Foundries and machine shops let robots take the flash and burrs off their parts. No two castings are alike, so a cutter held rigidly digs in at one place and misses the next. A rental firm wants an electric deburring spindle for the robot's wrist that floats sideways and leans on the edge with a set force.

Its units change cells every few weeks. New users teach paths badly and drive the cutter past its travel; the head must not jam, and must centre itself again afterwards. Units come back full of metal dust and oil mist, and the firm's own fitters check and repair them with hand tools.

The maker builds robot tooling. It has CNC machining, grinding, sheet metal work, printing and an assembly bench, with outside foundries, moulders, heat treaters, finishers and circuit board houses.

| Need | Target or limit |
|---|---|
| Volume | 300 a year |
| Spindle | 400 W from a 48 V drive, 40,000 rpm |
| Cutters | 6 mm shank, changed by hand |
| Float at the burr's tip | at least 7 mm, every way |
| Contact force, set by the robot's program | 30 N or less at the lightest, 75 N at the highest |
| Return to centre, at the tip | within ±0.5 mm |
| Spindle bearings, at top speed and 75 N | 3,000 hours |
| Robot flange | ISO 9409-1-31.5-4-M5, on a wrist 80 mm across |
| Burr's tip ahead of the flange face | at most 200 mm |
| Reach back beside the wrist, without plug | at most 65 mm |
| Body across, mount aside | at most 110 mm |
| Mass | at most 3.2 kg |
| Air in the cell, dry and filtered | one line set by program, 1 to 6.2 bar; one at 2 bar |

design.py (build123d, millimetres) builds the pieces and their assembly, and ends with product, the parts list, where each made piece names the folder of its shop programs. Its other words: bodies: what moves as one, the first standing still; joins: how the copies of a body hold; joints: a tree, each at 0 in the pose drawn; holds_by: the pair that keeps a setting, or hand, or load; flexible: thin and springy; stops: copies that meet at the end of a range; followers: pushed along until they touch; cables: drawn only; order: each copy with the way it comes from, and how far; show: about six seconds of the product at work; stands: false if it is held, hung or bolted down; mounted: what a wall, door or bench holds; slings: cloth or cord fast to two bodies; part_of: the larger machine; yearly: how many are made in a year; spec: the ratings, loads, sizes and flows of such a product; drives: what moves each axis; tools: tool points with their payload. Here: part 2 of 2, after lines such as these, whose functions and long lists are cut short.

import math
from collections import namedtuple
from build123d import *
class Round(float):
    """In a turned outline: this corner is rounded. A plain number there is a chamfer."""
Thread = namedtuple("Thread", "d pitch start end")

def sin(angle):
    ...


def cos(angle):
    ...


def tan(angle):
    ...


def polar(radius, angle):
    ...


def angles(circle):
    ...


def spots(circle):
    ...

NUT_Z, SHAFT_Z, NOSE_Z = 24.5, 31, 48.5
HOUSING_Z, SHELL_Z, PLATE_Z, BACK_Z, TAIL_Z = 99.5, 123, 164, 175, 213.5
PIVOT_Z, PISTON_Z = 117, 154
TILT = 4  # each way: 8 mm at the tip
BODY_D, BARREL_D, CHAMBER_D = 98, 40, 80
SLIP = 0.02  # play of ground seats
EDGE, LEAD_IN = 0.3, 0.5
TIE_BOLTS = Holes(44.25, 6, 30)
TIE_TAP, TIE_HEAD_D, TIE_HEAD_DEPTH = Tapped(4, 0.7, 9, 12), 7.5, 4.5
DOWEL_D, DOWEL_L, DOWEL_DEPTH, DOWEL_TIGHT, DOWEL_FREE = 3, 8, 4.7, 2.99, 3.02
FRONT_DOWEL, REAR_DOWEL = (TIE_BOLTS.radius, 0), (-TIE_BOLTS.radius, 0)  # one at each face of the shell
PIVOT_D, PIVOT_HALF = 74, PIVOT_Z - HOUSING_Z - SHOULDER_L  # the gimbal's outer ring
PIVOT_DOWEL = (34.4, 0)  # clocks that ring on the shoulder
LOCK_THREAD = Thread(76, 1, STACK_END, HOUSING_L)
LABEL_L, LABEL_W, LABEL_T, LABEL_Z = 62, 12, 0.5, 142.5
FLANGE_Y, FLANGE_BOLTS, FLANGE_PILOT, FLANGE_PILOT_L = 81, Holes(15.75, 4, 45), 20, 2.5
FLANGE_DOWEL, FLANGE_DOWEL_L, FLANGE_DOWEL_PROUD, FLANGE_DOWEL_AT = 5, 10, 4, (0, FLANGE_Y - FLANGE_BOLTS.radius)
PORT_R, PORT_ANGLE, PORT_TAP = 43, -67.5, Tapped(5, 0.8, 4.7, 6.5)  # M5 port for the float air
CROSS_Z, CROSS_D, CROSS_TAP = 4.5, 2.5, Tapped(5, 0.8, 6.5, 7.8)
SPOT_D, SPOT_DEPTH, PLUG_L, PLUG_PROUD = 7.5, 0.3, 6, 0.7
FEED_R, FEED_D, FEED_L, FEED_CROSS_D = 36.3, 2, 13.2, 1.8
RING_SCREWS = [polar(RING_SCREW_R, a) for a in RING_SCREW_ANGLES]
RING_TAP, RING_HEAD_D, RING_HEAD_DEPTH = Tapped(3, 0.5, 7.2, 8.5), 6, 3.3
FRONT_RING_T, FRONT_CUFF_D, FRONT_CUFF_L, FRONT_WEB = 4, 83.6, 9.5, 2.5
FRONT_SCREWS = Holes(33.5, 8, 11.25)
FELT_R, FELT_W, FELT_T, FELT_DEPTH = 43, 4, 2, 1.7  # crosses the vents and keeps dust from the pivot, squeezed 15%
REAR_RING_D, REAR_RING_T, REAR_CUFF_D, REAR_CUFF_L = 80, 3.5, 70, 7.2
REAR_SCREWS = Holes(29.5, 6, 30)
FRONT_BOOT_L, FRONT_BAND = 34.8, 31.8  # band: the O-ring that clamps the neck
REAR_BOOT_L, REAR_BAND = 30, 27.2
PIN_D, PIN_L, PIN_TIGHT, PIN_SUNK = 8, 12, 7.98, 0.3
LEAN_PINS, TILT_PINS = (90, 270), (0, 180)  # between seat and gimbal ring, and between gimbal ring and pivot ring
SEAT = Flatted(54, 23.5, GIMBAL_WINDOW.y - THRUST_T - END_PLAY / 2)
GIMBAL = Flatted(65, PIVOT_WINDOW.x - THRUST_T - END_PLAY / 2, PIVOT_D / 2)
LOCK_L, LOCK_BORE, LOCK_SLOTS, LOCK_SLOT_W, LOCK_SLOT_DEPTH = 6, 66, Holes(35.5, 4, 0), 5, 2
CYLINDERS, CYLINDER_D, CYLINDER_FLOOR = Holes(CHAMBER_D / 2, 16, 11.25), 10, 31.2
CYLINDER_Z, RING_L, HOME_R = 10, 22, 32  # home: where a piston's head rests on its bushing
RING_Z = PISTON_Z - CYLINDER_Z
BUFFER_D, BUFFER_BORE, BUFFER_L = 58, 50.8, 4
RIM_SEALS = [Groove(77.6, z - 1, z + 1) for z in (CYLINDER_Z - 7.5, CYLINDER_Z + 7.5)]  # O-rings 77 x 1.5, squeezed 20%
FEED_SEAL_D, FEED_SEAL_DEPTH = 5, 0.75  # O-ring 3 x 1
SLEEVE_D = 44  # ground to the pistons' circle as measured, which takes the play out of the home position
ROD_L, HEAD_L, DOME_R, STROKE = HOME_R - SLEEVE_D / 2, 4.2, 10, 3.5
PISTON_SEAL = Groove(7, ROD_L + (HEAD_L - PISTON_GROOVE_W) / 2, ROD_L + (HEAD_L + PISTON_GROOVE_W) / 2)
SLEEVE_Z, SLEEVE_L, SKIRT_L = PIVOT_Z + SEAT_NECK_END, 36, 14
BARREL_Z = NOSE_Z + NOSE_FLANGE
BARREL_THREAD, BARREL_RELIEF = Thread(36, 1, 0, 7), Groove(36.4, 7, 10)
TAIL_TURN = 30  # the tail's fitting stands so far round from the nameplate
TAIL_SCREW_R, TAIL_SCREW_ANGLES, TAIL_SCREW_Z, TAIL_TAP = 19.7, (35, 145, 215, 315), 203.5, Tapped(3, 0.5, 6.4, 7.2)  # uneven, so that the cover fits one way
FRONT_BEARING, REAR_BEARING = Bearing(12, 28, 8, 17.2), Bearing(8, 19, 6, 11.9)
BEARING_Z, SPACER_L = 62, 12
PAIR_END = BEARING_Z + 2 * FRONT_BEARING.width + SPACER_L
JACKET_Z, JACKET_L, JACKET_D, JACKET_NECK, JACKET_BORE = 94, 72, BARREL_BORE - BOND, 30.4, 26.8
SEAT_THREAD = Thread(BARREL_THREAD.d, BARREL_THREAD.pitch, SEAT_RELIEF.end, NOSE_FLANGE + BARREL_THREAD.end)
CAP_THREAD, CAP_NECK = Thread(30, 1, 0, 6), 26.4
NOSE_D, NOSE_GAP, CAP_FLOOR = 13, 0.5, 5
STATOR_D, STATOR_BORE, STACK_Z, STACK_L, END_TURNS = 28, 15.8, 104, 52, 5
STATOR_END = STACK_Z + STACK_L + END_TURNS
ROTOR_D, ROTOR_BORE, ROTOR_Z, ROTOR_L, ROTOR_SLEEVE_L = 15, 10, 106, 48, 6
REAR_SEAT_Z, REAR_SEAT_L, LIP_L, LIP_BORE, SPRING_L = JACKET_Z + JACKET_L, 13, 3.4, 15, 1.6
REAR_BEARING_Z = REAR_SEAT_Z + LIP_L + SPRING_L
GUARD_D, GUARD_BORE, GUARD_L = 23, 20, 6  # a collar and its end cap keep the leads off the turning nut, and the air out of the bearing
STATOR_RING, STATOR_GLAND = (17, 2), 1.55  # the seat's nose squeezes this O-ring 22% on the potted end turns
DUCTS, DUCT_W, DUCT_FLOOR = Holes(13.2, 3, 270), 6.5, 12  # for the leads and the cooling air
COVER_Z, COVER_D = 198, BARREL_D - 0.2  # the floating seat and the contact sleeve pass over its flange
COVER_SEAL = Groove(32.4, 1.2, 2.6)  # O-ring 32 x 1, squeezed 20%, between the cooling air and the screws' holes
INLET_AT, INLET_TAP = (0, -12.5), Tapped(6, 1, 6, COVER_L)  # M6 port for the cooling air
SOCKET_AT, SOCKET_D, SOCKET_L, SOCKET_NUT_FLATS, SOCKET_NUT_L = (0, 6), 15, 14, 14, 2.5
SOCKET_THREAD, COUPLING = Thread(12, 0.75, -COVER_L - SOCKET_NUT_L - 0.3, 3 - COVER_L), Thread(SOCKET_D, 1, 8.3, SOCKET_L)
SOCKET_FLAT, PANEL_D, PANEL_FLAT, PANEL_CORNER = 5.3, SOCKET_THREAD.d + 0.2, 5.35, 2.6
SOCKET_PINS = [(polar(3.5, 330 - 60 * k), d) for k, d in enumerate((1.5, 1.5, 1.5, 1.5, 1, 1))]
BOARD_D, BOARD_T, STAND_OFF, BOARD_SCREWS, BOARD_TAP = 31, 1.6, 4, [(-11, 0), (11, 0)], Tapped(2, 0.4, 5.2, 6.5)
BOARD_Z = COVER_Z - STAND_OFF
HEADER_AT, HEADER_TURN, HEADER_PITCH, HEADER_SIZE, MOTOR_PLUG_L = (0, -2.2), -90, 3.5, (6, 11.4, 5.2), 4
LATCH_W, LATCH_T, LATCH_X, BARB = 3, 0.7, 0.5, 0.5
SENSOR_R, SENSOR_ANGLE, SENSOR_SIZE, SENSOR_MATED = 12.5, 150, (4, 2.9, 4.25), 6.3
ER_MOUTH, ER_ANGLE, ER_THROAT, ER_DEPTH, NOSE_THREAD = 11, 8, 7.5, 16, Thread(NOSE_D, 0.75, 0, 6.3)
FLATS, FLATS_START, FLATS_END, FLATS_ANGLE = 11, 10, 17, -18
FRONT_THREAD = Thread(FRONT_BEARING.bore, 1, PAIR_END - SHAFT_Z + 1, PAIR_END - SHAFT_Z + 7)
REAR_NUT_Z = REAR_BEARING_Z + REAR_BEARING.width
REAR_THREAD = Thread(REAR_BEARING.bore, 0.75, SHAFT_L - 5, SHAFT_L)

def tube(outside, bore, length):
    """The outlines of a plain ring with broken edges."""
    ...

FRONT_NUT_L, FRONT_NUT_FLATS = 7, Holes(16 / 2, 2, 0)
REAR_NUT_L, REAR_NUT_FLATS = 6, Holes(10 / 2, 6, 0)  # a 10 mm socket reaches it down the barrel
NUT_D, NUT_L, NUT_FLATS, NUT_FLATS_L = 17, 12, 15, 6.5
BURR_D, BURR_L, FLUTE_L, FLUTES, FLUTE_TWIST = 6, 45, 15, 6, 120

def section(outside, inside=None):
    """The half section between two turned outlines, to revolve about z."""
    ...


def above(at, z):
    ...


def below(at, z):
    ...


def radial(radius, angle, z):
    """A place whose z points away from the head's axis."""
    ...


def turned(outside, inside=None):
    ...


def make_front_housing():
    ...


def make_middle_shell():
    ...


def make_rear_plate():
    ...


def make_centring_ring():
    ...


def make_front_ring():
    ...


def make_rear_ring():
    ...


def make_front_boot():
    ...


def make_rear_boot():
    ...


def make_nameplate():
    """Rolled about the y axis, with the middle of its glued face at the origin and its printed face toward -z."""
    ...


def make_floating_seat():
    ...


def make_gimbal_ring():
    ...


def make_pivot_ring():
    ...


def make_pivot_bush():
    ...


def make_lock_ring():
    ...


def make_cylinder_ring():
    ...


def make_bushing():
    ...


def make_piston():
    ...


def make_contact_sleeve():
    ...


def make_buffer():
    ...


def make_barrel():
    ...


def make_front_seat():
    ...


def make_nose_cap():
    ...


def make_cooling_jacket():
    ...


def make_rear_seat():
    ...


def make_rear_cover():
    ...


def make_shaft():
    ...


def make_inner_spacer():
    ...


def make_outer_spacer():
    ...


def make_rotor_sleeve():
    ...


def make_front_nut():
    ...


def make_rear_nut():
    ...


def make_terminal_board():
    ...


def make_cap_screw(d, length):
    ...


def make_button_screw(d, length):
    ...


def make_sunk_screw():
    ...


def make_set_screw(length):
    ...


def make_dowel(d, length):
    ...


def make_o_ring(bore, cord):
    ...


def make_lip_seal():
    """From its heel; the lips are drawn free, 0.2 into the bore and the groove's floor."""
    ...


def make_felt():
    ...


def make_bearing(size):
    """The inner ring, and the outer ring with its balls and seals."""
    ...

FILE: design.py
def make_wave_spring():
    """Three waves and a gap, drawn 0.05 into what they press."""
    outside, bore, thick = REAR_BEARING.outside - 0.3, LIP_BORE, 0.25
    with BuildPart() as spring:
        for a in range(5, 356, 5):
            lift = thick / 2 - 0.05 + (SPRING_L - thick + 0.1) * cos(1.5 * a) ** 2
            with BuildSketch(Plane((*polar((outside + bore) / 4, a), lift), x_dir=(*polar(1, a), 0), z_dir=(*polar(1, a - 90), 0))):
                Rectangle((outside - bore) / 2, thick)
        loft()
    return spring.part


def make_end_cap():
    d, wall = GUARD_BORE + 0.2, 1.2
    return turned([(d, 0, 0.2), (d, GUARD_L, EDGE)], [(16, 0), (16, GUARD_L - wall), (0, GUARD_L - wall), (0, GUARD_L)])


def make_stator():
    """Its slots and end turns are potted, so that it is an airtight tube with flat ends."""
    turns_d, end = STATOR_D - 1.6, STACK_L + END_TURNS
    return turned([(turns_d, -END_TURNS, EDGE), (turns_d, 0), (STATOR_D, 0, EDGE), (STATOR_D, STACK_L, EDGE), (turns_d, STACK_L), (turns_d, end, EDGE)],
                  [(STATOR_BORE, -END_TURNS, EDGE), (STATOR_BORE, end, EDGE)])


def make_rotor():
    return turned([(ROTOR_D, 0, EDGE), (ROTOR_D, ROTOR_L, EDGE)], [(ROTOR_BORE, 0, 0.2), (ROTOR_BORE, ROTOR_L, 0.2)])


def er_taper(z):
    """The collet's diameter at z from the nut's face."""
    return ER_MOUTH - 2 * tan(ER_ANGLE) * (z + NUT_Z - SHAFT_Z)


def er_face(z):
    """The 30 degree cone on which the nut presses."""
    return 8.4 + 2 * tan(30) * z


def make_collet():
    start, end = 0.3, 18.3
    with BuildPart() as collet:
        revolve(section([(er_face(start), start), (er_face(2.6), 2.6), (er_face(2.6), 3), (9.5, 3), (9.5, 4.8), (er_taper(4.8), 4.8), (er_taper(end), end)], [(BURR_D - 0.04, start), (BURR_D - 0.04, end, 0.2)]), Axis.Z)
        for first, z in ((0, 0), (45, 3.5)):
            with BuildSketch(Plane.XY.offset(z)):
                for a in (first, first + 90):
                    Rectangle(ER_MOUTH + 1, 0.4, rotation=a)
            extrude(amount=15, mode=Mode.SUBTRACT)
    return collet.part


def make_collet_nut():
    with BuildPart() as nut:
        revolve(section([(10.5, 0), (NUT_D, 3), (NUT_D, NUT_L, LEAD_IN)], [(er_face(0), 0), (er_face(3), 3), (er_face(3), 5.5), (NOSE_D, 5.5), (NOSE_D, NUT_L, 0.2)]), Axis.Z)
        with BuildSketch():
            Circle(NUT_D)
            Rectangle(NUT_FLATS, NUT_FLATS, mode=Mode.SUBTRACT)
        extrude(amount=NUT_FLATS_L, mode=Mode.SUBTRACT)
    return nut.part


def make_burr():
    radius = BURR_D / 2
    with BuildSketch() as gullet:
        with BuildLine():
            ThreePointArc(polar(radius + 0.2, 0), polar(radius - 0.7, -13), polar(radius + 0.2, -54))
            ThreePointArc(polar(radius + 0.2, -54), polar(radius + 0.5, -27), polar(radius + 0.2, 0))
        make_face()
    flute = Solid.extrude_linear_with_rotation(gullet.face(), (0, 0, 0), (0, 0, FLUTE_L), FLUTE_TWIST)
    with BuildPart() as burr:
        revolve(section([(BURR_D, 0), (BURR_D, BURR_L, LEAD_IN)], [(0, 0.4), (0, BURR_L)]), Axis.Z)
        with PolarLocations(0, FLUTES):
            add(Pos(0, 0, -0.1) * flute, mode=Mode.SUBTRACT)
    return burr.part


def make_fitting(tube_d, thread, thread_l, body_d, body_l, collar_d, collar_l):
    """A round push-in fitting, tightened by a key through its bore: its body, which stands on a gasket, and its release collar."""
    stem, barb, gap, key, gasket = tube_d + 1.4, tube_d + 2.4, 0.5, thread / 2, body_d - 1.4
    with BuildPart() as body:
        revolve(section([(thread, -thread_l, 0.4), (thread, 0), (gasket, 0), (gasket, gap), (body_d, gap, EDGE), (body_d, body_l, EDGE)],
                        [(0, -thread_l), (0, 1.5), (tube_d, 1.5), (tube_d, body_l - 4.5), (barb, body_l - 4.5), (barb, body_l - 3), (stem, body_l - 3), (stem, body_l)]), Axis.Z)
        with BuildSketch():
            RegularPolygon(key / 2, 6, major_radius=False)
        extrude(amount=body_l, both=True, mode=Mode.SUBTRACT)
    top = body_l + gap + collar_l
    collar = turned([(barb, body_l - 4), (barb, body_l - 3), (stem, body_l - 3), (stem, body_l + gap), (collar_d, body_l + gap, Round(0.4)), (collar_d, top, Round(0.8))], [(tube_d + 0.1, body_l - 4), (tube_d + 0.1, top, 0.4)])
    return body.part, collar


def make_socket():
    """The motor's socket, with its flange on z = 0, a thread for the plug's ring, and solder pins that reach through the terminal board."""
    reach, floor = TAIL_Z - BOARD_Z + BOARD_T + 0.8, 6
    with BuildPart() as socket:
        revolve(section([(SOCKET_THREAD.d, SOCKET_THREAD.start, EDGE), (SOCKET_THREAD.d, 0), (SOCKET_D, 0), (SOCKET_D, COUPLING.start - 0.8), (SOCKET_D - 0.8, COUPLING.start - 0.4), (SOCKET_D, COUPLING.start),
                         (SOCKET_D, SOCKET_L, LEAD_IN)], [(0, SOCKET_THREAD.start), (0, floor), (SOCKET_D - 3, floor), (SOCKET_D - 3, SOCKET_L, EDGE)]), Axis.Z)
        with Locations((0, -SOCKET_FLAT)):
            Box(SOCKET_D, SOCKET_D, reach, align=(Align.CENTER, Align.MAX, Align.MAX), mode=Mode.SUBTRACT)
        with BuildSketch(Plane.XY.offset(-reach)):
            for at, d in SOCKET_PINS:
                with Locations(at):
                    Circle(d / 2)
        extrude(amount=reach + SOCKET_L - 2)
        with Locations((0, SOCKET_D / 2 - 1.5, floor)):
            Box(1.6, 2, SOCKET_L - floor - 1, align=(Align.CENTER, Align.CENTER, Align.MIN))  # the key
    return socket.part


def make_socket_nut():
    with BuildPart() as nut:
        with BuildSketch():
            RegularPolygon(SOCKET_NUT_FLATS / 2, 6, major_radius=False)
            Circle(SOCKET_THREAD.d / 2, mode=Mode.SUBTRACT)
        extrude(amount=SOCKET_NUT_L)
    return nut.part


def header_key(over):
    """The keyed nose of the motor's plug, seen along it."""
    with BuildSketch(Plane.YZ.offset(HEADER_SIZE[0] / 2), mode=Mode.PRIVATE) as key:
        with Locations((0, HEADER_SIZE[2] / 2)):
            Rectangle(HEADER_SIZE[1] - 1.4 + over, HEADER_SIZE[2] - 1.4 + over)
        chamfer(key.vertices().group_by(Axis.X)[-1], 1)
    return key.sketch


def make_motor_header():
    top = HEADER_SIZE[2]
    with BuildPart() as header:
        Box(*HEADER_SIZE, align=(Align.CENTER, Align.CENTER, Align.MIN))
        extrude(header_key(0), -3, mode=Mode.SUBTRACT)
        with BuildSketch():
            with GridLocations(0, HEADER_PITCH, 1, 3):
                Circle(0.75)
        extrude(amount=-BOARD_T - 0.8)
        with BuildSketch(Plane.XZ):
            Polygon((LATCH_X, top), (LATCH_X + 3 * BARB, top), (LATCH_X, top + BARB), align=None)  # the latch's catch
        extrude(amount=LATCH_W / 2, both=True)
    return header.part


def make_motor_plug():
    mouth, hook = HEADER_SIZE[0] / 2, HEADER_SIZE[2] + 0.05
    back, under, nose = mouth + MOTOR_PLUG_L, hook + BARB, LATCH_X - 1.2
    with BuildPart() as plug:
        with Locations((mouth, 0, 0.2)):
            Box(MOTOR_PLUG_L, HEADER_SIZE[1], HEADER_SIZE[2] - 0.4, align=(Align.MIN, Align.CENTER, Align.MIN))
        extrude(header_key(-0.1), -3)
        with BuildSketch(Plane.XZ):
            Polygon((back, hook - 1), (back, under + LATCH_T), (nose, under + LATCH_T), (nose, under), (nose + BARB, hook), (LATCH_X - 0.05, hook), (LATCH_X - 0.05, under),
                    (back - 1, under), (back - 1, hook - 1), align=None)  # the latch
        extrude(amount=LATCH_W / 2, both=True)
    return plug.part


def sensor_key(over):
    """The keyed nose of the thermistor's plug, at the floor of its header."""
    with BuildSketch(Plane.XY.offset(1.2), mode=Mode.PRIVATE) as key:
        Rectangle(SENSOR_SIZE[0] - 1 + over, SENSOR_SIZE[1] - 1 + over)
        chamfer(key.vertices().group_by(Axis.Y)[-1], LEAD_IN)
    return key.sketch


def make_sensor_header():
    with BuildPart() as header:
        Box(*SENSOR_SIZE, align=(Align.CENTER, Align.CENTER, Align.MIN))
        extrude(sensor_key(0), SENSOR_SIZE[2], mode=Mode.SUBTRACT)
    return header.part


def make_sensor_plug():
    with BuildPart() as plug:
        with Locations((0, 0, SENSOR_SIZE[2])):
            Box(*SENSOR_SIZE[:2], SENSOR_MATED - SENSOR_SIZE[2], align=(Align.CENTER, Align.CENTER, Align.MIN))
        extrude(sensor_key(2 * SLIP), SENSOR_SIZE[2])  # a friction fit in the header
    return plug.part


def up(z):
    return Pos(0, 0, z)


OVER = Rot(180, 0, 0)
PIVOT = up(PIVOT_Z)
PIVOT_BUSHES = [radial(r, a, PIVOT_Z) for r, ways in ((SEAT.y, LEAN_PINS), (GIMBAL.x, TILT_PINS)) for a in ways]
PIVOT_PINS = [radial(d / 2 - PIN_SUNK - PIN_L, a, PIVOT_Z) for d, ways in ((GIMBAL.d, LEAN_PINS), (PIVOT_D, TILT_PINS)) for a in ways]
TAIL = Rot(0, 0, TAIL_TURN)
BOARD = TAIL * up(BOARD_Z) * Rot(0, 180, 0)  # its parts face the motor
HEADER = BOARD * above(HEADER_AT, BOARD_T) * Rot(0, 0, HEADER_TURN)
SENSOR = BOARD * above(polar(SENSOR_R, SENSOR_ANGLE), BOARD_T) * Rot(0, 0, SENSOR_ANGLE - 90)
SPUN = Rot(0, 0, FLATS_ANGLE)
FRONT_CUFF_Z, REAR_CUFF_Z = HOUSING_Z - FRONT_RING_T, BACK_Z + REAR_RING_T
PAIR = [BEARING_Z, PAIR_END - FRONT_BEARING.width]
PORT = above(polar(PORT_R, PORT_ANGLE), BACK_Z)
INLET = TAIL * above(INLET_AT, TAIL_Z)

if __name__ == "__main__":
    pivot_bush, pivot_pin, bushing, piston, rotor_sleeve = make_pivot_bush(), make_dowel(PIN_D, PIN_L), make_bushing(), make_piston(), make_rotor_sleeve()
    piston_seal, rim_seal, band = make_lip_seal(), make_o_ring(77, 1.5), make_o_ring(40.5, 3)
    tie_screw, ring_screw, board_screw = make_cap_screw(4, 55), make_cap_screw(3, 12), make_cap_screw(2, 10)
    front_screw, rear_screw, tail_screw, dowel = make_button_screw(4, 8), make_button_screw(3, 8), make_sunk_screw(), make_dowel(DOWEL_D, DOWEL_L)
    front_inner, front_outer = make_bearing(FRONT_BEARING)
    rear_inner, rear_outer = make_bearing(REAR_BEARING)
    float_fitting, float_collar = make_fitting(4, 5, 3.5, 8, 10.5, 9.4, 2.2)
    cooling_fitting, cooling_collar = make_fitting(6, 6, 4, 10, 12, 11, 2)
    stand_off = turned(*tube(4, 2.2, STAND_OFF))
    assembly = Compound(children=[
        up(HOUSING_Z) * make_front_housing(),  # Front housing-1
        up(SHELL_Z) * make_middle_shell(),  # Middle shell-1
        up(PLATE_Z) * make_rear_plate(),  # Rear plate-1
        *[above(at, BACK_Z - TIE_HEAD_DEPTH) * tie_screw for at in spots(TIE_BOLTS)],  # Housing screw
        *[above(at, z - DOWEL_L / 2) * dowel for at, z in ((FRONT_DOWEL, SHELL_Z), (REAR_DOWEL, PLATE_Z), (PIVOT_DOWEL, PIVOT_Z - PIVOT_HALF))],  # Housing dowel
        above((0, FLANGE_Y), BACK_Z) * make_centring_ring(),  # Centring ring-1
        above(FLANGE_DOWEL_AT, BACK_Z + FLANGE_DOWEL_PROUD - FLANGE_DOWEL_L) * make_dowel(FLANGE_DOWEL, FLANGE_DOWEL_L),  # Flange dowel-1
        Pos(0, -BODY_D / 2, LABEL_Z) * Rot(-90, 0, 0) * make_nameplate(),  # Nameplate-1
        up(HOUSING_Z) * make_front_ring(),  # Front ring-1
        up(HOUSING_Z - FELT_DEPTH) * make_felt(),  # Vent felt-1
        *[below(at, HOUSING_Z - FRONT_WEB) * front_screw for at in spots(FRONT_SCREWS)],  # Front ring screw
        up(BACK_Z) * make_rear_ring(),  # Rear ring-1
        *[above(at, REAR_CUFF_Z) * rear_screw for at in spots(REAR_SCREWS)],  # Rear ring screw
        up(FRONT_CUFF_Z) * OVER * make_front_boot(),  # Front boot-1
        up(REAR_CUFF_Z) * make_rear_boot(),  # Rear boot-1
        *[up(z) * band for z in (FRONT_CUFF_Z - FRONT_BAND, REAR_CUFF_Z + REAR_BAND)],  # Boot band
        PIVOT * make_pivot_ring(),  # Pivot ring-1
        up(PIVOT_Z + PIVOT_HALF) * make_lock_ring(),  # Lock ring-1
        PIVOT * make_gimbal_ring(),  # Gimbal ring-1
        *[place * pivot_bush for place in PIVOT_BUSHES],  # Pivot bush
        *[place * pivot_pin for place in PIVOT_PINS],  # Pivot pin
        up(RING_Z) * make_cylinder_ring(),  # Cylinder ring-1
        *[above(at, BACK_Z - RING_HEAD_DEPTH) * ring_screw for at in RING_SCREWS],  # Cylinder ring screw
        *[up(RING_Z + (groove.start + groove.end) / 2) * rim_seal for groove in RIM_SEALS],  # Rim seal
        above(polar(FEED_R, PORT_ANGLE), RING_Z + RING_L - FEED_SEAL_DEPTH / 2) * make_o_ring(3, 1),  # Feed seal-1
        *[radial(HOME_R, a, PISTON_Z) * bushing for a in angles(CYLINDERS)],  # Bushing
        *[radial(SLEEVE_D / 2, a, PISTON_Z) * piston for a in angles(CYLINDERS)],  # Piston
        *[radial(SLEEVE_D / 2 + PISTON_SEAL.start, a, PISTON_Z) * piston_seal for a in angles(CYLINDERS)],  # Piston seal
        up(RING_Z + RING_L - BUFFER_L) * make_buffer(),  # Buffer-1
        radial(BODY_D / 2 + PLUG_PROUD, PORT_ANGLE, PLATE_Z + CROSS_Z) * make_set_screw(PLUG_L),  # Passage plug-1
        PORT * float_fitting,  # Float fitting-1
        PORT * float_collar,  # Float fitting collar-1
        PIVOT * make_floating_seat(),  # Floating seat-1
        up(SLEEVE_Z) * make_contact_sleeve(),  # Contact sleeve-1
        up(BARREL_Z) * make_barrel(),  # Barrel-1
        up(NOSE_Z) * make_front_seat(),  # Front seat-1
        up(NOSE_Z) * make_nose_cap(),  # Nose cap-1
        *[up(z) * front_outer for z in PAIR],  # Front bearing outer
        up(BEARING_Z + FRONT_BEARING.width) * make_outer_spacer(),  # Outer spacer-1
        up(JACKET_Z) * make_cooling_jacket(),  # Cooling jacket-1
        up(STACK_Z) * make_stator(),  # Stator-1
        TAIL * up(REAR_SEAT_Z) * make_rear_seat(),  # Rear seat-1
        up(STATOR_END + STATOR_GLAND / 2) * make_o_ring(*STATOR_RING),  # Stator seal-1
        up(REAR_SEAT_Z + LIP_L) * make_wave_spring(),  # Preload spring-1
        up(REAR_BEARING_Z) * rear_outer,  # Rear bearing outer-1
        up(REAR_SEAT_Z + REAR_SEAT_L) * make_end_cap(),  # End cap-1
        TAIL * up(COVER_Z) * make_rear_cover(),  # Rear cover-1

        up(COVER_Z + (COVER_SEAL.start + COVER_SEAL.end) / 2) * make_o_ring(32, 1),  # Cover seal-1
        *[TAIL * radial(TAIL_SCREW_R, a, TAIL_SCREW_Z) * tail_screw for a in TAIL_SCREW_ANGLES],  # Cover screw
        INLET * cooling_fitting,  # Cooling fitting-1
        INLET * cooling_collar,  # Cooling fitting collar-1
        TAIL * above(SOCKET_AT, TAIL_Z) * make_socket(),  # Motor socket-1
        TAIL * above(SOCKET_AT, COVER_Z - SOCKET_NUT_L) * make_socket_nut(),  # Socket nut-1
        BOARD * make_terminal_board(),  # Terminal board-1
        *[BOARD * above(at, -STAND_OFF) * stand_off for at in BOARD_SCREWS],  # Board spacer
        *[BOARD * above(at, BOARD_T) * board_screw for at in BOARD_SCREWS],  # Board screw
        HEADER * make_motor_header(),  # Motor header-1
        HEADER * make_motor_plug(),  # Motor plug-1
        SENSOR * make_sensor_header(),  # Sensor header-1
        SENSOR * make_sensor_plug(),  # Sensor plug-1
        SPUN * up(SHAFT_Z) * make_shaft(),  # Shaft-1
        *[up(z) * front_inner for z in PAIR],  # Front bearing inner
        up(BEARING_Z + FRONT_BEARING.width) * make_inner_spacer(),  # Inner spacer-1
        up(PAIR_END) * make_front_nut(),  # Front nut-1
        up(ROTOR_Z) * make_rotor(),  # Rotor-1
        *[up(z) * rotor_sleeve for z in (ROTOR_Z - ROTOR_SLEEVE_L, ROTOR_Z + ROTOR_L)],  # Rotor sleeve
        up(REAR_BEARING_Z) * rear_inner,  # Rear bearing inner-1
        up(REAR_NUT_Z) * make_rear_nut(),  # Rear nut-1
        up(NUT_Z) * make_collet(),  # Collet-1
        up(NUT_Z) * make_collet_nut(),  # Collet nut-1
        SPUN * make_burr(),  # Burr-1
    ])


def copies(name, count, first=1):
    return [f"{name}-{k}" for k in range(first, first + count)]


def made(name, material, finish, *threads):
    return name, {"folder": name.lower().replace(" ", "_"), "material": material, "finish": finish, **({"threads": list(threads)} if threads else {})}


def thread(male, size, start=None, end=None):
    return {"male": male, "d": size.d, "pitch": size.pitch, "from": [0, 0, size.start if start is None else start], "to": [0, 0, size.end if end is None else end]}


def put(what, way=None, travel=None):
    return {"put": [what] if isinstance(what, str) else what, **({"from": list(way), "travel": travel} if way else {})}


def point(place, at=(0, 0, 0)):
    return [round(v, 3) for v in (place * Pos(*at)).position]


def heading(place, way=(0, 0, 1)):
    return [round(v, 5) for v in (place * Pos(*way)).position - place.position]


def outward(angle):
    return [round(cos(angle), 5), round(sin(angle), 5), 0]


def lead(d, colour, angle, offset, plug, at, way):
    """From the stator's end turns through a duct of the rear seat to the back of a plug."""
    duct = TAIL * Rot(0, 0, angle) * Pos(DUCTS.radius, offset)
    up_the_duct = [["spindle", point(duct, (x, 0, z)), REAR] for x, z in ((-1.1, STATOR_END), (-0.2, REAR_SEAT_Z), (0, REAR_SEAT_Z + REAR_SEAT_L))]
    return {"d": d, "finish": f"{colour} plastic", "through": [*up_the_duct, ["spindle", point(plug, at), heading(plug, way)]]}


def phase_lead(k, colour):
    return lead(1.5, colour, DUCTS.first, -k * 1.6, HEADER, (HEADER_SIZE[0] / 2 + MOTOR_PLUG_L, k * HEADER_PITCH, HEADER_SIZE[2] / 2), (-1, 0, 0))


REAR, FRONT = [0, 0, 1], [0, 0, -1]
ALUMINIUM, BLACK, ORANGE = "aluminium 6061-T6", "#2a2a2c anodised aluminium", "#f08a1e anodised aluminium"
MOTOR = "frameless brushless spindle motor 28 x 62, 48 V 400 W 40000 rpm, potted, with thermistor"
FRONT_BEARINGS = "sealed hybrid angular contact ball bearing 7001 C, 12x28x8"
REAR_BEARINGS = "sealed hybrid angular contact ball bearing 719/8 C, 8x19x6"
FLOAT_FITTING, COOLING_FITTING = "push-in air fitting M5 for 4 mm tube, inside hexagon, with gasket", "push-in air fitting M6 for 6 mm tube, inside hexagon, with gasket"
PISTONS = list(enumerate(angles(CYLINDERS), 1))
LOCKED = [("Housing screw", TIE_BOLTS.count, "Front housing-1"), ("Front ring screw", FRONT_SCREWS.count, "Front housing-1"), ("Rear ring screw", REAR_SCREWS.count, "Rear plate-1"),
          ("Cylinder ring screw", len(RING_SCREWS), "Cylinder ring-1"), ("Cover screw", len(TAIL_SCREW_ANGLES), "Rear cover-1"),
          ("Board screw", len(BOARD_SCREWS), "Rear cover-1")]

product = {
    "name": "Floating deburring spindle",
    "yearly": 300,
    "pieces": {
        **dict([
            made("Front housing", ALUMINIUM, BLACK, thread(False, LOCK_THREAD)),
            made("Middle shell", ALUMINIUM, ORANGE),
            made("Rear plate", ALUMINIUM, BLACK),
            made("Centring ring", "stainless steel 303", "stainless steel"),
            made("Front ring", ALUMINIUM, ORANGE),
            made("Rear ring", ALUMINIUM, ORANGE),
            made("Nameplate", "aluminium 5052-H32", BLACK),
            made("Front boot", "rubber NBR", "black rubber"),
            made("Rear boot", "rubber NBR", "black rubber"),
            made("Floating seat", "steel C45", "blackened steel"),
            made("Gimbal ring", "alloy steel 42CrMo4", "blackened steel"),
            made("Pivot ring", "steel C45", "blackened steel"),
            made("Pivot bush", "phosphor bronze", "bronze"),
            made("Lock ring", "steel C45", "blackened steel", thread(True, LOCK_THREAD, 0, LOCK_L)),
            made("Cylinder ring", ALUMINIUM, "aluminium"),
            made("Bushing", "phosphor bronze", "bronze"),
            made("Piston", "stainless steel 420", "stainless steel"),
            made("Contact sleeve", "bearing steel 100Cr6", "steel"),
            made("Buffer", "TPU", "#c8a040 plastic"),
            made("Barrel", "stainless steel 304", "stainless steel", thread(False, BARREL_THREAD)),
            made("Front seat", "stainless steel 303", "stainless steel", thread(True, SEAT_THREAD), thread(False, CAP_THREAD)),
            made("Nose cap", "stainless steel 303", "stainless steel", thread(True, CAP_THREAD)),
            made("Cooling jacket", ALUMINIUM, "aluminium"),
            made("Rear seat", "stainless steel 303", "stainless steel"),
            made("Rear cover", ALUMINIUM, "aluminium"),
            made("Shaft", "case-hardening steel 16MnCr5", "steel", thread(True, NOSE_THREAD), thread(True, FRONT_THREAD), thread(True, REAR_THREAD)),
            made("Inner spacer", "stainless steel 303", "stainless steel"),
            made("Outer spacer", "stainless steel 303", "stainless steel"),
            made("Rotor sleeve", "brass C360", "brass"),
            made("Front nut", "alloy steel 42CrMo4", "blackened steel", thread(False, FRONT_THREAD, 0, FRONT_NUT_L)),
            made("Rear nut", "alloy steel 42CrMo4", "blackened steel", thread(False, REAR_THREAD, 0, REAR_NUT_L)),
            made("Terminal board", "FR4", "green plastic"),
        ]),
        "Housing screw": {"bought": "ISO4762 M4x55"},
        "Cylinder ring screw": {"bought": "ISO4762 M3x12"},
        "Board screw": {"bought": "ISO4762 M2x10"},
        "Front ring screw": {"bought": "ISO7380 M4x8"},
        "Rear ring screw": {"bought": "ISO7380 M3x8"},
        "Cover screw": {"bought": "ISO10642 M3x8"},
        "Passage plug": {"bought": "ISO4026 M5x6", "finish": "stainless steel"},
        "Housing dowel": {"bought": "ISO2338 3x8"},
        "Flange dowel": {"bought": "ISO2338 5x10"},
        "Pivot pin": {"bought": "hardened ground dowel pin DIN 6325, 8 x 12", "material": "steel", "finish": "steel", "grams": 4.6},
        "Piston seal": {"bought": "low-friction pneumatic piston lip seal, Y section, NBR, 10 x 7 x 2.1", "material": "rubber NBR", "finish": "black rubber", "grams": 0.07},
        "Stator seal": {"bought": "ORING 17x2"},
        "Cover seal": {"bought": "ORING 32x1"},
        "Rim seal": {"bought": "ORING 77x1.5"},
        "Feed seal": {"bought": "ORING 3x1"},
        "Boot band": {"bought": "ORING 40.5x3"},
        "Vent felt": {"bought": "wool felt strip 4 x 2, cut to 270", "material": "felt", "finish": "felt", "grams": 0.6},
        "End cap": {"bought": "bore end cap 20 x 6, NBR on a steel cup", "material": "rubber NBR", "finish": "black rubber", "grams": 2},
        "Stator": {"bought": MOTOR, "material": "steel", "finish": "copper", "grams": 180},
        "Rotor": {"bought": MOTOR, "material": "steel", "finish": "blackened steel", "grams": 36},
        "Front bearing inner": {"bought": FRONT_BEARINGS, "material": "steel", "finish": "steel", "grams": 7},
        "Front bearing outer": {"bought": FRONT_BEARINGS, "material": "steel", "finish": "steel", "grams": 12},
        "Rear bearing inner": {"bought": REAR_BEARINGS, "material": "steel", "finish": "steel", "grams": 2.5},
        "Rear bearing outer": {"bought": REAR_BEARINGS, "material": "steel", "finish": "steel", "grams": 4.5},
        "Preload spring": {"bought": "bearing preload wave spring 18.7 x 15 x 0.25, three waves, free 2.4, 30 N at 1.6", "material": "spring steel", "finish": "steel", "grams": 0.2, "flexible": True},
        "Collet": {"bought": "ER11 spring collet, clamps 6 mm", "material": "spring steel", "finish": "steel", "grams": 6},
        "Collet nut": {"bought": "ER11 mini clamping nut M13x0.75", "material": "steel", "finish": "stainless steel", "grams": 7, "threads": [thread(False, NOSE_THREAD, 5.5, NUT_L)]},
        "Burr": {"bought": "carbide deburring cutter 6 x 15 x 45, six flutes", "material": "tungsten carbide", "finish": "steel", "grams": 15},
        "Float fitting": {"bought": FLOAT_FITTING, "material": "brass", "finish": "chrome", "grams": 3.5, "threads": [thread(True, Thread(5, 0.8, 0, -3.5))]},
        "Float fitting collar": {"bought": FLOAT_FITTING, "material": "acetal (POM)", "finish": "#1558d6 plastic", "grams": 0.2},
        "Cooling fitting": {"bought": COOLING_FITTING, "material": "brass", "finish": "chrome", "grams": 5.5, "threads": [thread(True, Thread(6, 1, 0, -4))]},
        "Cooling fitting collar": {"bought": COOLING_FITTING, "material": "acetal (POM)", "finish": "#1558d6 plastic", "grams": 0.3},
        "Motor socket": {"bought": "sealed circular hybrid socket for a screwed plug M15x1, 63 V, 4 contacts 1.5 mm 16 A and 2 contacts 1 mm 4 A, solder pins, flatted shank, with gasket", "material": "brass", "finish": "chrome",
                         "grams": 16, "threads": [thread(True, SOCKET_THREAD)]},
        "Socket nut": {"bought": "connector panel nut M12x0.75, 14 across flats", "material": "brass", "finish": "chrome", "grams": 1.2, "threads": [thread(False, SOCKET_THREAD, 0, SOCKET_NUT_L)]},
        "Motor header": {"bought": "keyed latching board connector, 3 poles, 15 A, right angle", "material": "PA6", "finish": "yellow plastic", "grams": 1.2},
        "Motor plug": {"bought": "keyed latching cable plug, 3 poles, 15 A", "material": "PA6", "finish": "yellow plastic", "grams": 1},
        "Sensor header": {"bought": "keyed board connector JST SH, 2 poles, top entry", "material": "PA6", "finish": "white plastic", "grams": 0.1},
        "Sensor plug": {"bought": "keyed cable plug JST SH, 2 poles", "material": "PA6", "finish": "white plastic", "grams": 0.1},
        "Board spacer": {"bought": "brass spacer 4 x 2.2 x 4", "material": "brass", "finish": "brass", "grams": 0.3},
    },
    "bodies": {
        "housing": ["Front housing-1", "Middle shell-1", "Rear plate-1", "Pivot ring-1", *copies("Pivot pin", 2, 3)],
        "gimbal": ["Gimbal ring-1", *copies("Pivot pin", 2), *copies("Pivot bush", 2, 3)],
        "spindle": ["Floating seat-1", *copies("Pivot bush", 2), "Contact sleeve-1", "Barrel-1", "Front seat-1", "Nose cap-1", *copies("Front bearing outer", 2), "Outer spacer-1",
                    "Cooling jacket-1", "Stator-1", "Stator seal-1", "Rear seat-1", "Preload spring-1", "Rear bearing outer-1", "End cap-1", "Rear cover-1", "Cover seal-1", *copies("Cover screw", 4),
                    "Cooling fitting-1", "Cooling fitting collar-1", "Motor socket-1", "Socket nut-1", "Terminal board-1", *copies("Board spacer", 2), *copies("Board screw", 2),
                    "Motor header-1", "Motor plug-1", "Sensor header-1", "Sensor plug-1", "Front boot-1", "Rear boot-1", *copies("Boot band", 2)],
        "shaft": ["Shaft-1", *copies("Front bearing inner", 2), "Inner spacer-1", "Front nut-1", "Rotor-1", *copies("Rotor sleeve", 2), "Rear bearing inner-1", "Rear nut-1", "Collet-1", "Collet nut-1", "Burr-1"],
        **{f"piston {k}": [f"Piston-{k}", f"Piston seal-{k}"] for k, _ in PISTONS},
    },
    "joins": [
        ["Nameplate-1", "Middle shell-1", "glue"],
        ["Housing dowel-1", "Front housing-1", "press"], ["Housing dowel-2", "Rear plate-1", "press"], ["Housing dowel-3", "Front housing-1", "press"],
        ["Centring ring-1", "Rear plate-1", "press"], ["Flange dowel-1", "Rear plate-1", "press"],
        *[[bush, ring, "press"] for first, ring in ((1, "Floating seat-1"), (3, "Gimbal ring-1")) for bush in copies("Pivot bush", 2, first)],
        *[[pin, ring, "press"] for first, ring in ((1, "Gimbal ring-1"), (3, "Pivot ring-1")) for pin in copies("Pivot pin", 2, first)],
        ["Front boot-1", "Front ring-1", "snap"], ["Rear boot-1", "Rear ring-1", "snap"], ["Front boot-1", "Barrel-1", "press"], ["Rear boot-1", "Barrel-1", "press"],
        ["Boot band-1", "Front boot-1", "press"], ["Boot band-2", "Rear boot-1", "press"],
        *[[f"Bushing-{k}", "Cylinder ring-1", "press"] for k, _ in PISTONS],
        ["Collet-1", "Burr-1", "clamp"],
        ["Floating seat-1", "Barrel-1", "glue"], ["Contact sleeve-1", "Barrel-1", "glue"], *[[copy, "Shaft-1", "glue"] for copy in ("Rotor-1", *copies("Rotor sleeve", 2))],
        ["Cooling jacket-1", "Barrel-1", "glue"], ["Cooling jacket-1", "Front seat-1", "glue"], ["Stator-1", "Cooling jacket-1", "glue"], ["Rear seat-1", "Barrel-1", "glue"], ["End cap-1", "Rear seat-1", "press"],
        *[[f"{part}-1", "Terminal board-1", "solder"] for part in ("Motor socket", "Motor header", "Sensor header")], ["Motor plug-1", "Motor header-1", "snap"], ["Sensor plug-1", "Sensor header-1", "press"],
        # The head shakes, so its threads are set with medium thread locker, which also seals the plug; a key still undoes them
        ["Front nut-1", "Shaft-1", "glue"], ["Rear nut-1", "Shaft-1", "glue"], ["Socket nut-1", "Motor socket-1", "glue"], ["Passage plug-1", "Rear plate-1", "glue"],
        ["Lock ring-1", "Front housing-1", "glue"], ["Front seat-1", "Barrel-1", "glue"], ["Nose cap-1", "Front seat-1", "glue"],
        *[[screw, into, "glue"] for name, count, into in LOCKED for screw in copies(name, count)],
    ],
    "joints": [
        # The round buffer ends both axes of the gimbal together at a cone of 4 degrees, so the two ranges don't add
        {"name": "tilt", "type": "hinge", "on": "housing", "moves": "gimbal", "at": [0, 0, PIVOT_Z], "axis": [1, 0, 0], "range": [-TILT, TILT], "holds_by": "load"},
        {"name": "lean", "type": "hinge", "on": "gimbal", "moves": "spindle", "at": [0, 0, PIVOT_Z], "axis": [0, 1, 0], "range": [-TILT, TILT], "holds_by": "load"},
        {"name": "spin", "type": "hinge", "on": "spindle", "moves": "shaft", "at": [0, 0, BEARING_Z], "axis": FRONT},
        *[{"name": f"piston {k}", "type": "slide", "on": "housing", "moves": f"piston {k}", "at": [*polar(HOME_R, a), PISTON_Z], "axis": outward(a), "range": [0, STROKE], "holds_by": "load"} for k, a in PISTONS],
    ],
    "stops": [
        *[{"joint": f"piston {k}", "at": at, "between": [f"Piston-{k}", other]} for k, _ in PISTONS for at, other in ((0, f"Bushing-{k}"), (STROKE, "Middle shell-1"))],
        *[{"joint": way, "at": at, "between": ["Contact sleeve-1", "Buffer-1"]} for way in ("tilt", "lean") for at in (-TILT, TILT)],
    ],
    "followers": [{"joint": f"piston {k}", "between": [f"Piston-{k}", "Contact sleeve-1"], "toward": -1} for k, _ in PISTONS],  # the float air pushes them, not a spring
    "slings": [["Front boot-1", "housing", "spindle"], ["Rear boot-1", "housing", "spindle"]],  # rubber bellows, fast at both ends, that flex and never go taut
    "drives": [{"joint": "spin", "by": ["Stator-1", "Rotor-1"], "rated": 0.095, "peak": 0.13, "speed": 40000 * 6}],
    "tools": [{"on": "Burr-1", "at": [0, 0, 0], "payload_kg": 0.02}],
    # Supply: three phases from the cabinet's sensorless drive, 48 V link, 10 A rated and 14 A at peak, on socket pins 1 to 3; earth on pin 4.
    # Motor: socket, terminal board, latching plug, three 0.75 mm2 PTFE leads, stator. The drive fuses and brakes it, and the cell's stop button cuts the drive.
    # Winding thermistor: a twin lead, plugged into the board's small header, then socket pins 5 and 6 to the drive's 5 V, 1 mA temperature input.
    # Socket and stator rock together, so no lead crosses the pivot.
    # Each lead has 50 more than is drawn, lying round the rear seat's collar, so that the cover can be drawn out and unplugged
    # Drive, supply cable and air regulator stand apart from the head and are left out
    "cables": [
        phase_lead(1, "red"), phase_lead(0, "yellow"), phase_lead(-1, "black"),
        lead(1.2, "white", 180 - SENSOR_ANGLE, 0, SENSOR, (0, 0, SENSOR_MATED), (0, 0, -1)),
    ],
    "order": [
        {"group": "stator", "steps": [put("Cooling jacket-1"), put("Stator-1", REAR, 75)]},
        # Shaft, front bearings, rotor and sleeves are balanced together once the bond has cured, and are changed together through the nose
        {"group": "shaft", "steps": [put("Shaft-1"), put(["Front bearing inner-1", "Front bearing outer-1"], REAR, 130), put(["Inner spacer-1", "Outer spacer-1"], REAR, 125),
                                     put(["Front bearing inner-2", "Front bearing outer-2"], REAR, 110), put("Front nut-1", REAR, 105),
                                     put("Rotor sleeve-1", REAR, 90), put("Rotor-1", REAR, 85), put("Rotor sleeve-2", REAR, 35)]},
        {"group": "board", "steps": [put("Terminal board-1"), put(["Motor header-1", "Sensor header-1"], FRONT, 5)]},
        {"group": "tail", "steps": [put("Rear cover-1"), put("Cover seal-1", FRONT, 9), put("Motor socket-1", REAR, 25), put("Socket nut-1", FRONT, 8), put(["Cooling fitting-1", "Cooling fitting collar-1"], REAR, 8),
                                    put(copies("Board spacer", 2), FRONT, 8), put("@board", FRONT, 8), put(copies("Board screw", 2), FRONT, 15),
                                    # The plugs hang on the stator's leads, and are pushed home on the open board with the cover held just behind the barrel
                                    put("Motor plug-1", heading(HEADER, (1, 0, 0)), 12), put("Sensor plug-1", FRONT, 8)]},
        {"group": "rear seat", "steps": [put("Rear seat-1"), put("Stator seal-1", FRONT, 4)]},
        {"group": "gimbal ring", "steps": [put("Gimbal ring-1"), *[put(f"Pivot bush-{k}", outward(a), 8) for k, a in enumerate(TILT_PINS, 3)]]},
        {"group": "gimbal", "steps": [
            put("Floating seat-1"), *[put(f"Pivot bush-{k}", outward(a), 8) for k, a in enumerate(LEAN_PINS, 1)],
            put("@gimbal ring", REAR, 26), *[put(f"Pivot pin-{k}", outward(a), 14) for k, a in enumerate(LEAN_PINS, 1)],
            put("Pivot ring-1", REAR, 30), *[put(f"Pivot pin-{k}", outward(a), 14) for k, a in enumerate(TILT_PINS, 3)]]},
        {"group": "spindle", "steps": [
            put("Barrel-1"), put("Front seat-1", FRONT, 52), put("@stator", REAR, 120), put("@shaft", FRONT, 140), put("Nose cap-1", FRONT, 35),
            put("@rear seat", REAR, 50), put("Preload spring-1", REAR, 42), put(["Rear bearing inner-1", "Rear bearing outer-1"], REAR, 40), put("Rear nut-1", REAR, 34), put("End cap-1", REAR, 32), put("@tail", REAR, 24),
            *[put(f"Cover screw-{k}", outward(a + TAIL_TURN), 10) for k, a in enumerate(TAIL_SCREW_ANGLES, 1)],
            put("@gimbal", REAR, 125), put("Contact sleeve-1", REAR, 100)]},
        *[{"group": f"piston {k}", "steps": [put(f"Piston-{k}"), put(f"Piston seal-{k}", outward(a), 5)]} for k, a in PISTONS],
        {"group": "piston ring", "steps": [
            put("Cylinder ring-1"), *[put(f"Bushing-{k}", outward(a), 15) for k, a in PISTONS], *[put(f"@piston {k}", outward(a), 20) for k, a in PISTONS],
            put("Rim seal-1", FRONT, 6), put("Rim seal-2", REAR, 8), put(["Buffer-1", "Feed seal-1"], REAR, 6)]},
        {"group": "rear section", "steps": [
            put("Rear plate-1"), put("Housing dowel-2", FRONT, 6), put(["Centring ring-1", "Flange dowel-1"], REAR, 12), put("Passage plug-1", outward(PORT_ANGLE), 6), put("@piston ring", FRONT, 5),
            put(copies("Cylinder ring screw", 3), REAR, 18), put("Middle shell-1", FRONT, 25), put("Nameplate-1", [0, -1, 0], 12)]},
        put("Front housing-1"), put(["Housing dowel-1", "Housing dowel-3"], REAR, 36), put("@spindle", REAR, 140), put("Lock ring-1", REAR, 102),
        put("@rear section", REAR, 110), put(copies("Housing screw", 6), REAR, 62),
        {"group": "front ring", "steps": [put("Front ring-1"), put("Vent felt-1", REAR, 5)]},
        put("@front ring", FRONT, 72), put(copies("Front ring screw", 8), FRONT, 22), put("Rear ring-1", REAR, 58), put(copies("Rear ring screw", 6), REAR, 18),
        put(["Float fitting-1", "Float fitting collar-1"], REAR, 8),
        put("Front boot-1", FRONT, 68), put("Boot band-1", FRONT, 36), put("Rear boot-1", REAR, 52), put("Boot band-2", REAR, 26),
        put("Collet-1", FRONT, 15), put("Collet nut-1", FRONT, 14), put("Burr-1", FRONT, 22),
    ],
    "show": [
        {"move": {"spin": 720}, "seconds": 0.8, "steady": True},
        *[{"move": {"spin": 720 + 540 * (k + 1), "tilt": round(0.97 * TILT * cos(45 * k), 2), "lean": round(0.97 * TILT * sin(45 * k), 2)}, "seconds": 0.5, "steady": True} for k in range(9)],
        {"move": {"spin": 6480, "tilt": 0, "lean": 0}, "seconds": 0.8, "steady": True},
    ],
    "stands": False,
    "mounted": ["Rear plate-1"],
    "part_of": "industrial robot",
    "spec": {
        "grams": 2800,
        "size": [98, 146, 228],
        "mates": [["Rear plate-1", "PCD 31.5"]],
        "volts": 48, "watts": 400,
        "loads": [{"on": "Burr-1", "newtons": 75, "way": [1, 0, 0], "at": [0, 0, 5]}, {"in": "Cylinder ring-1", "bar": 6.2}],
        "flows": [
            {"of": "air", "bar": 6.2, "in": point(PORT, (0, 0, 5)), "out": [*polar(38, CYLINDERS.first + 90), PISTON_Z], "bore": 1.2},
            {"of": "air", "bar": 2, "in": point(INLET, (0, 0, 5)), "out": [9, 0, NOSE_Z + 7], "bore": 1.2},
        ],
    },
}
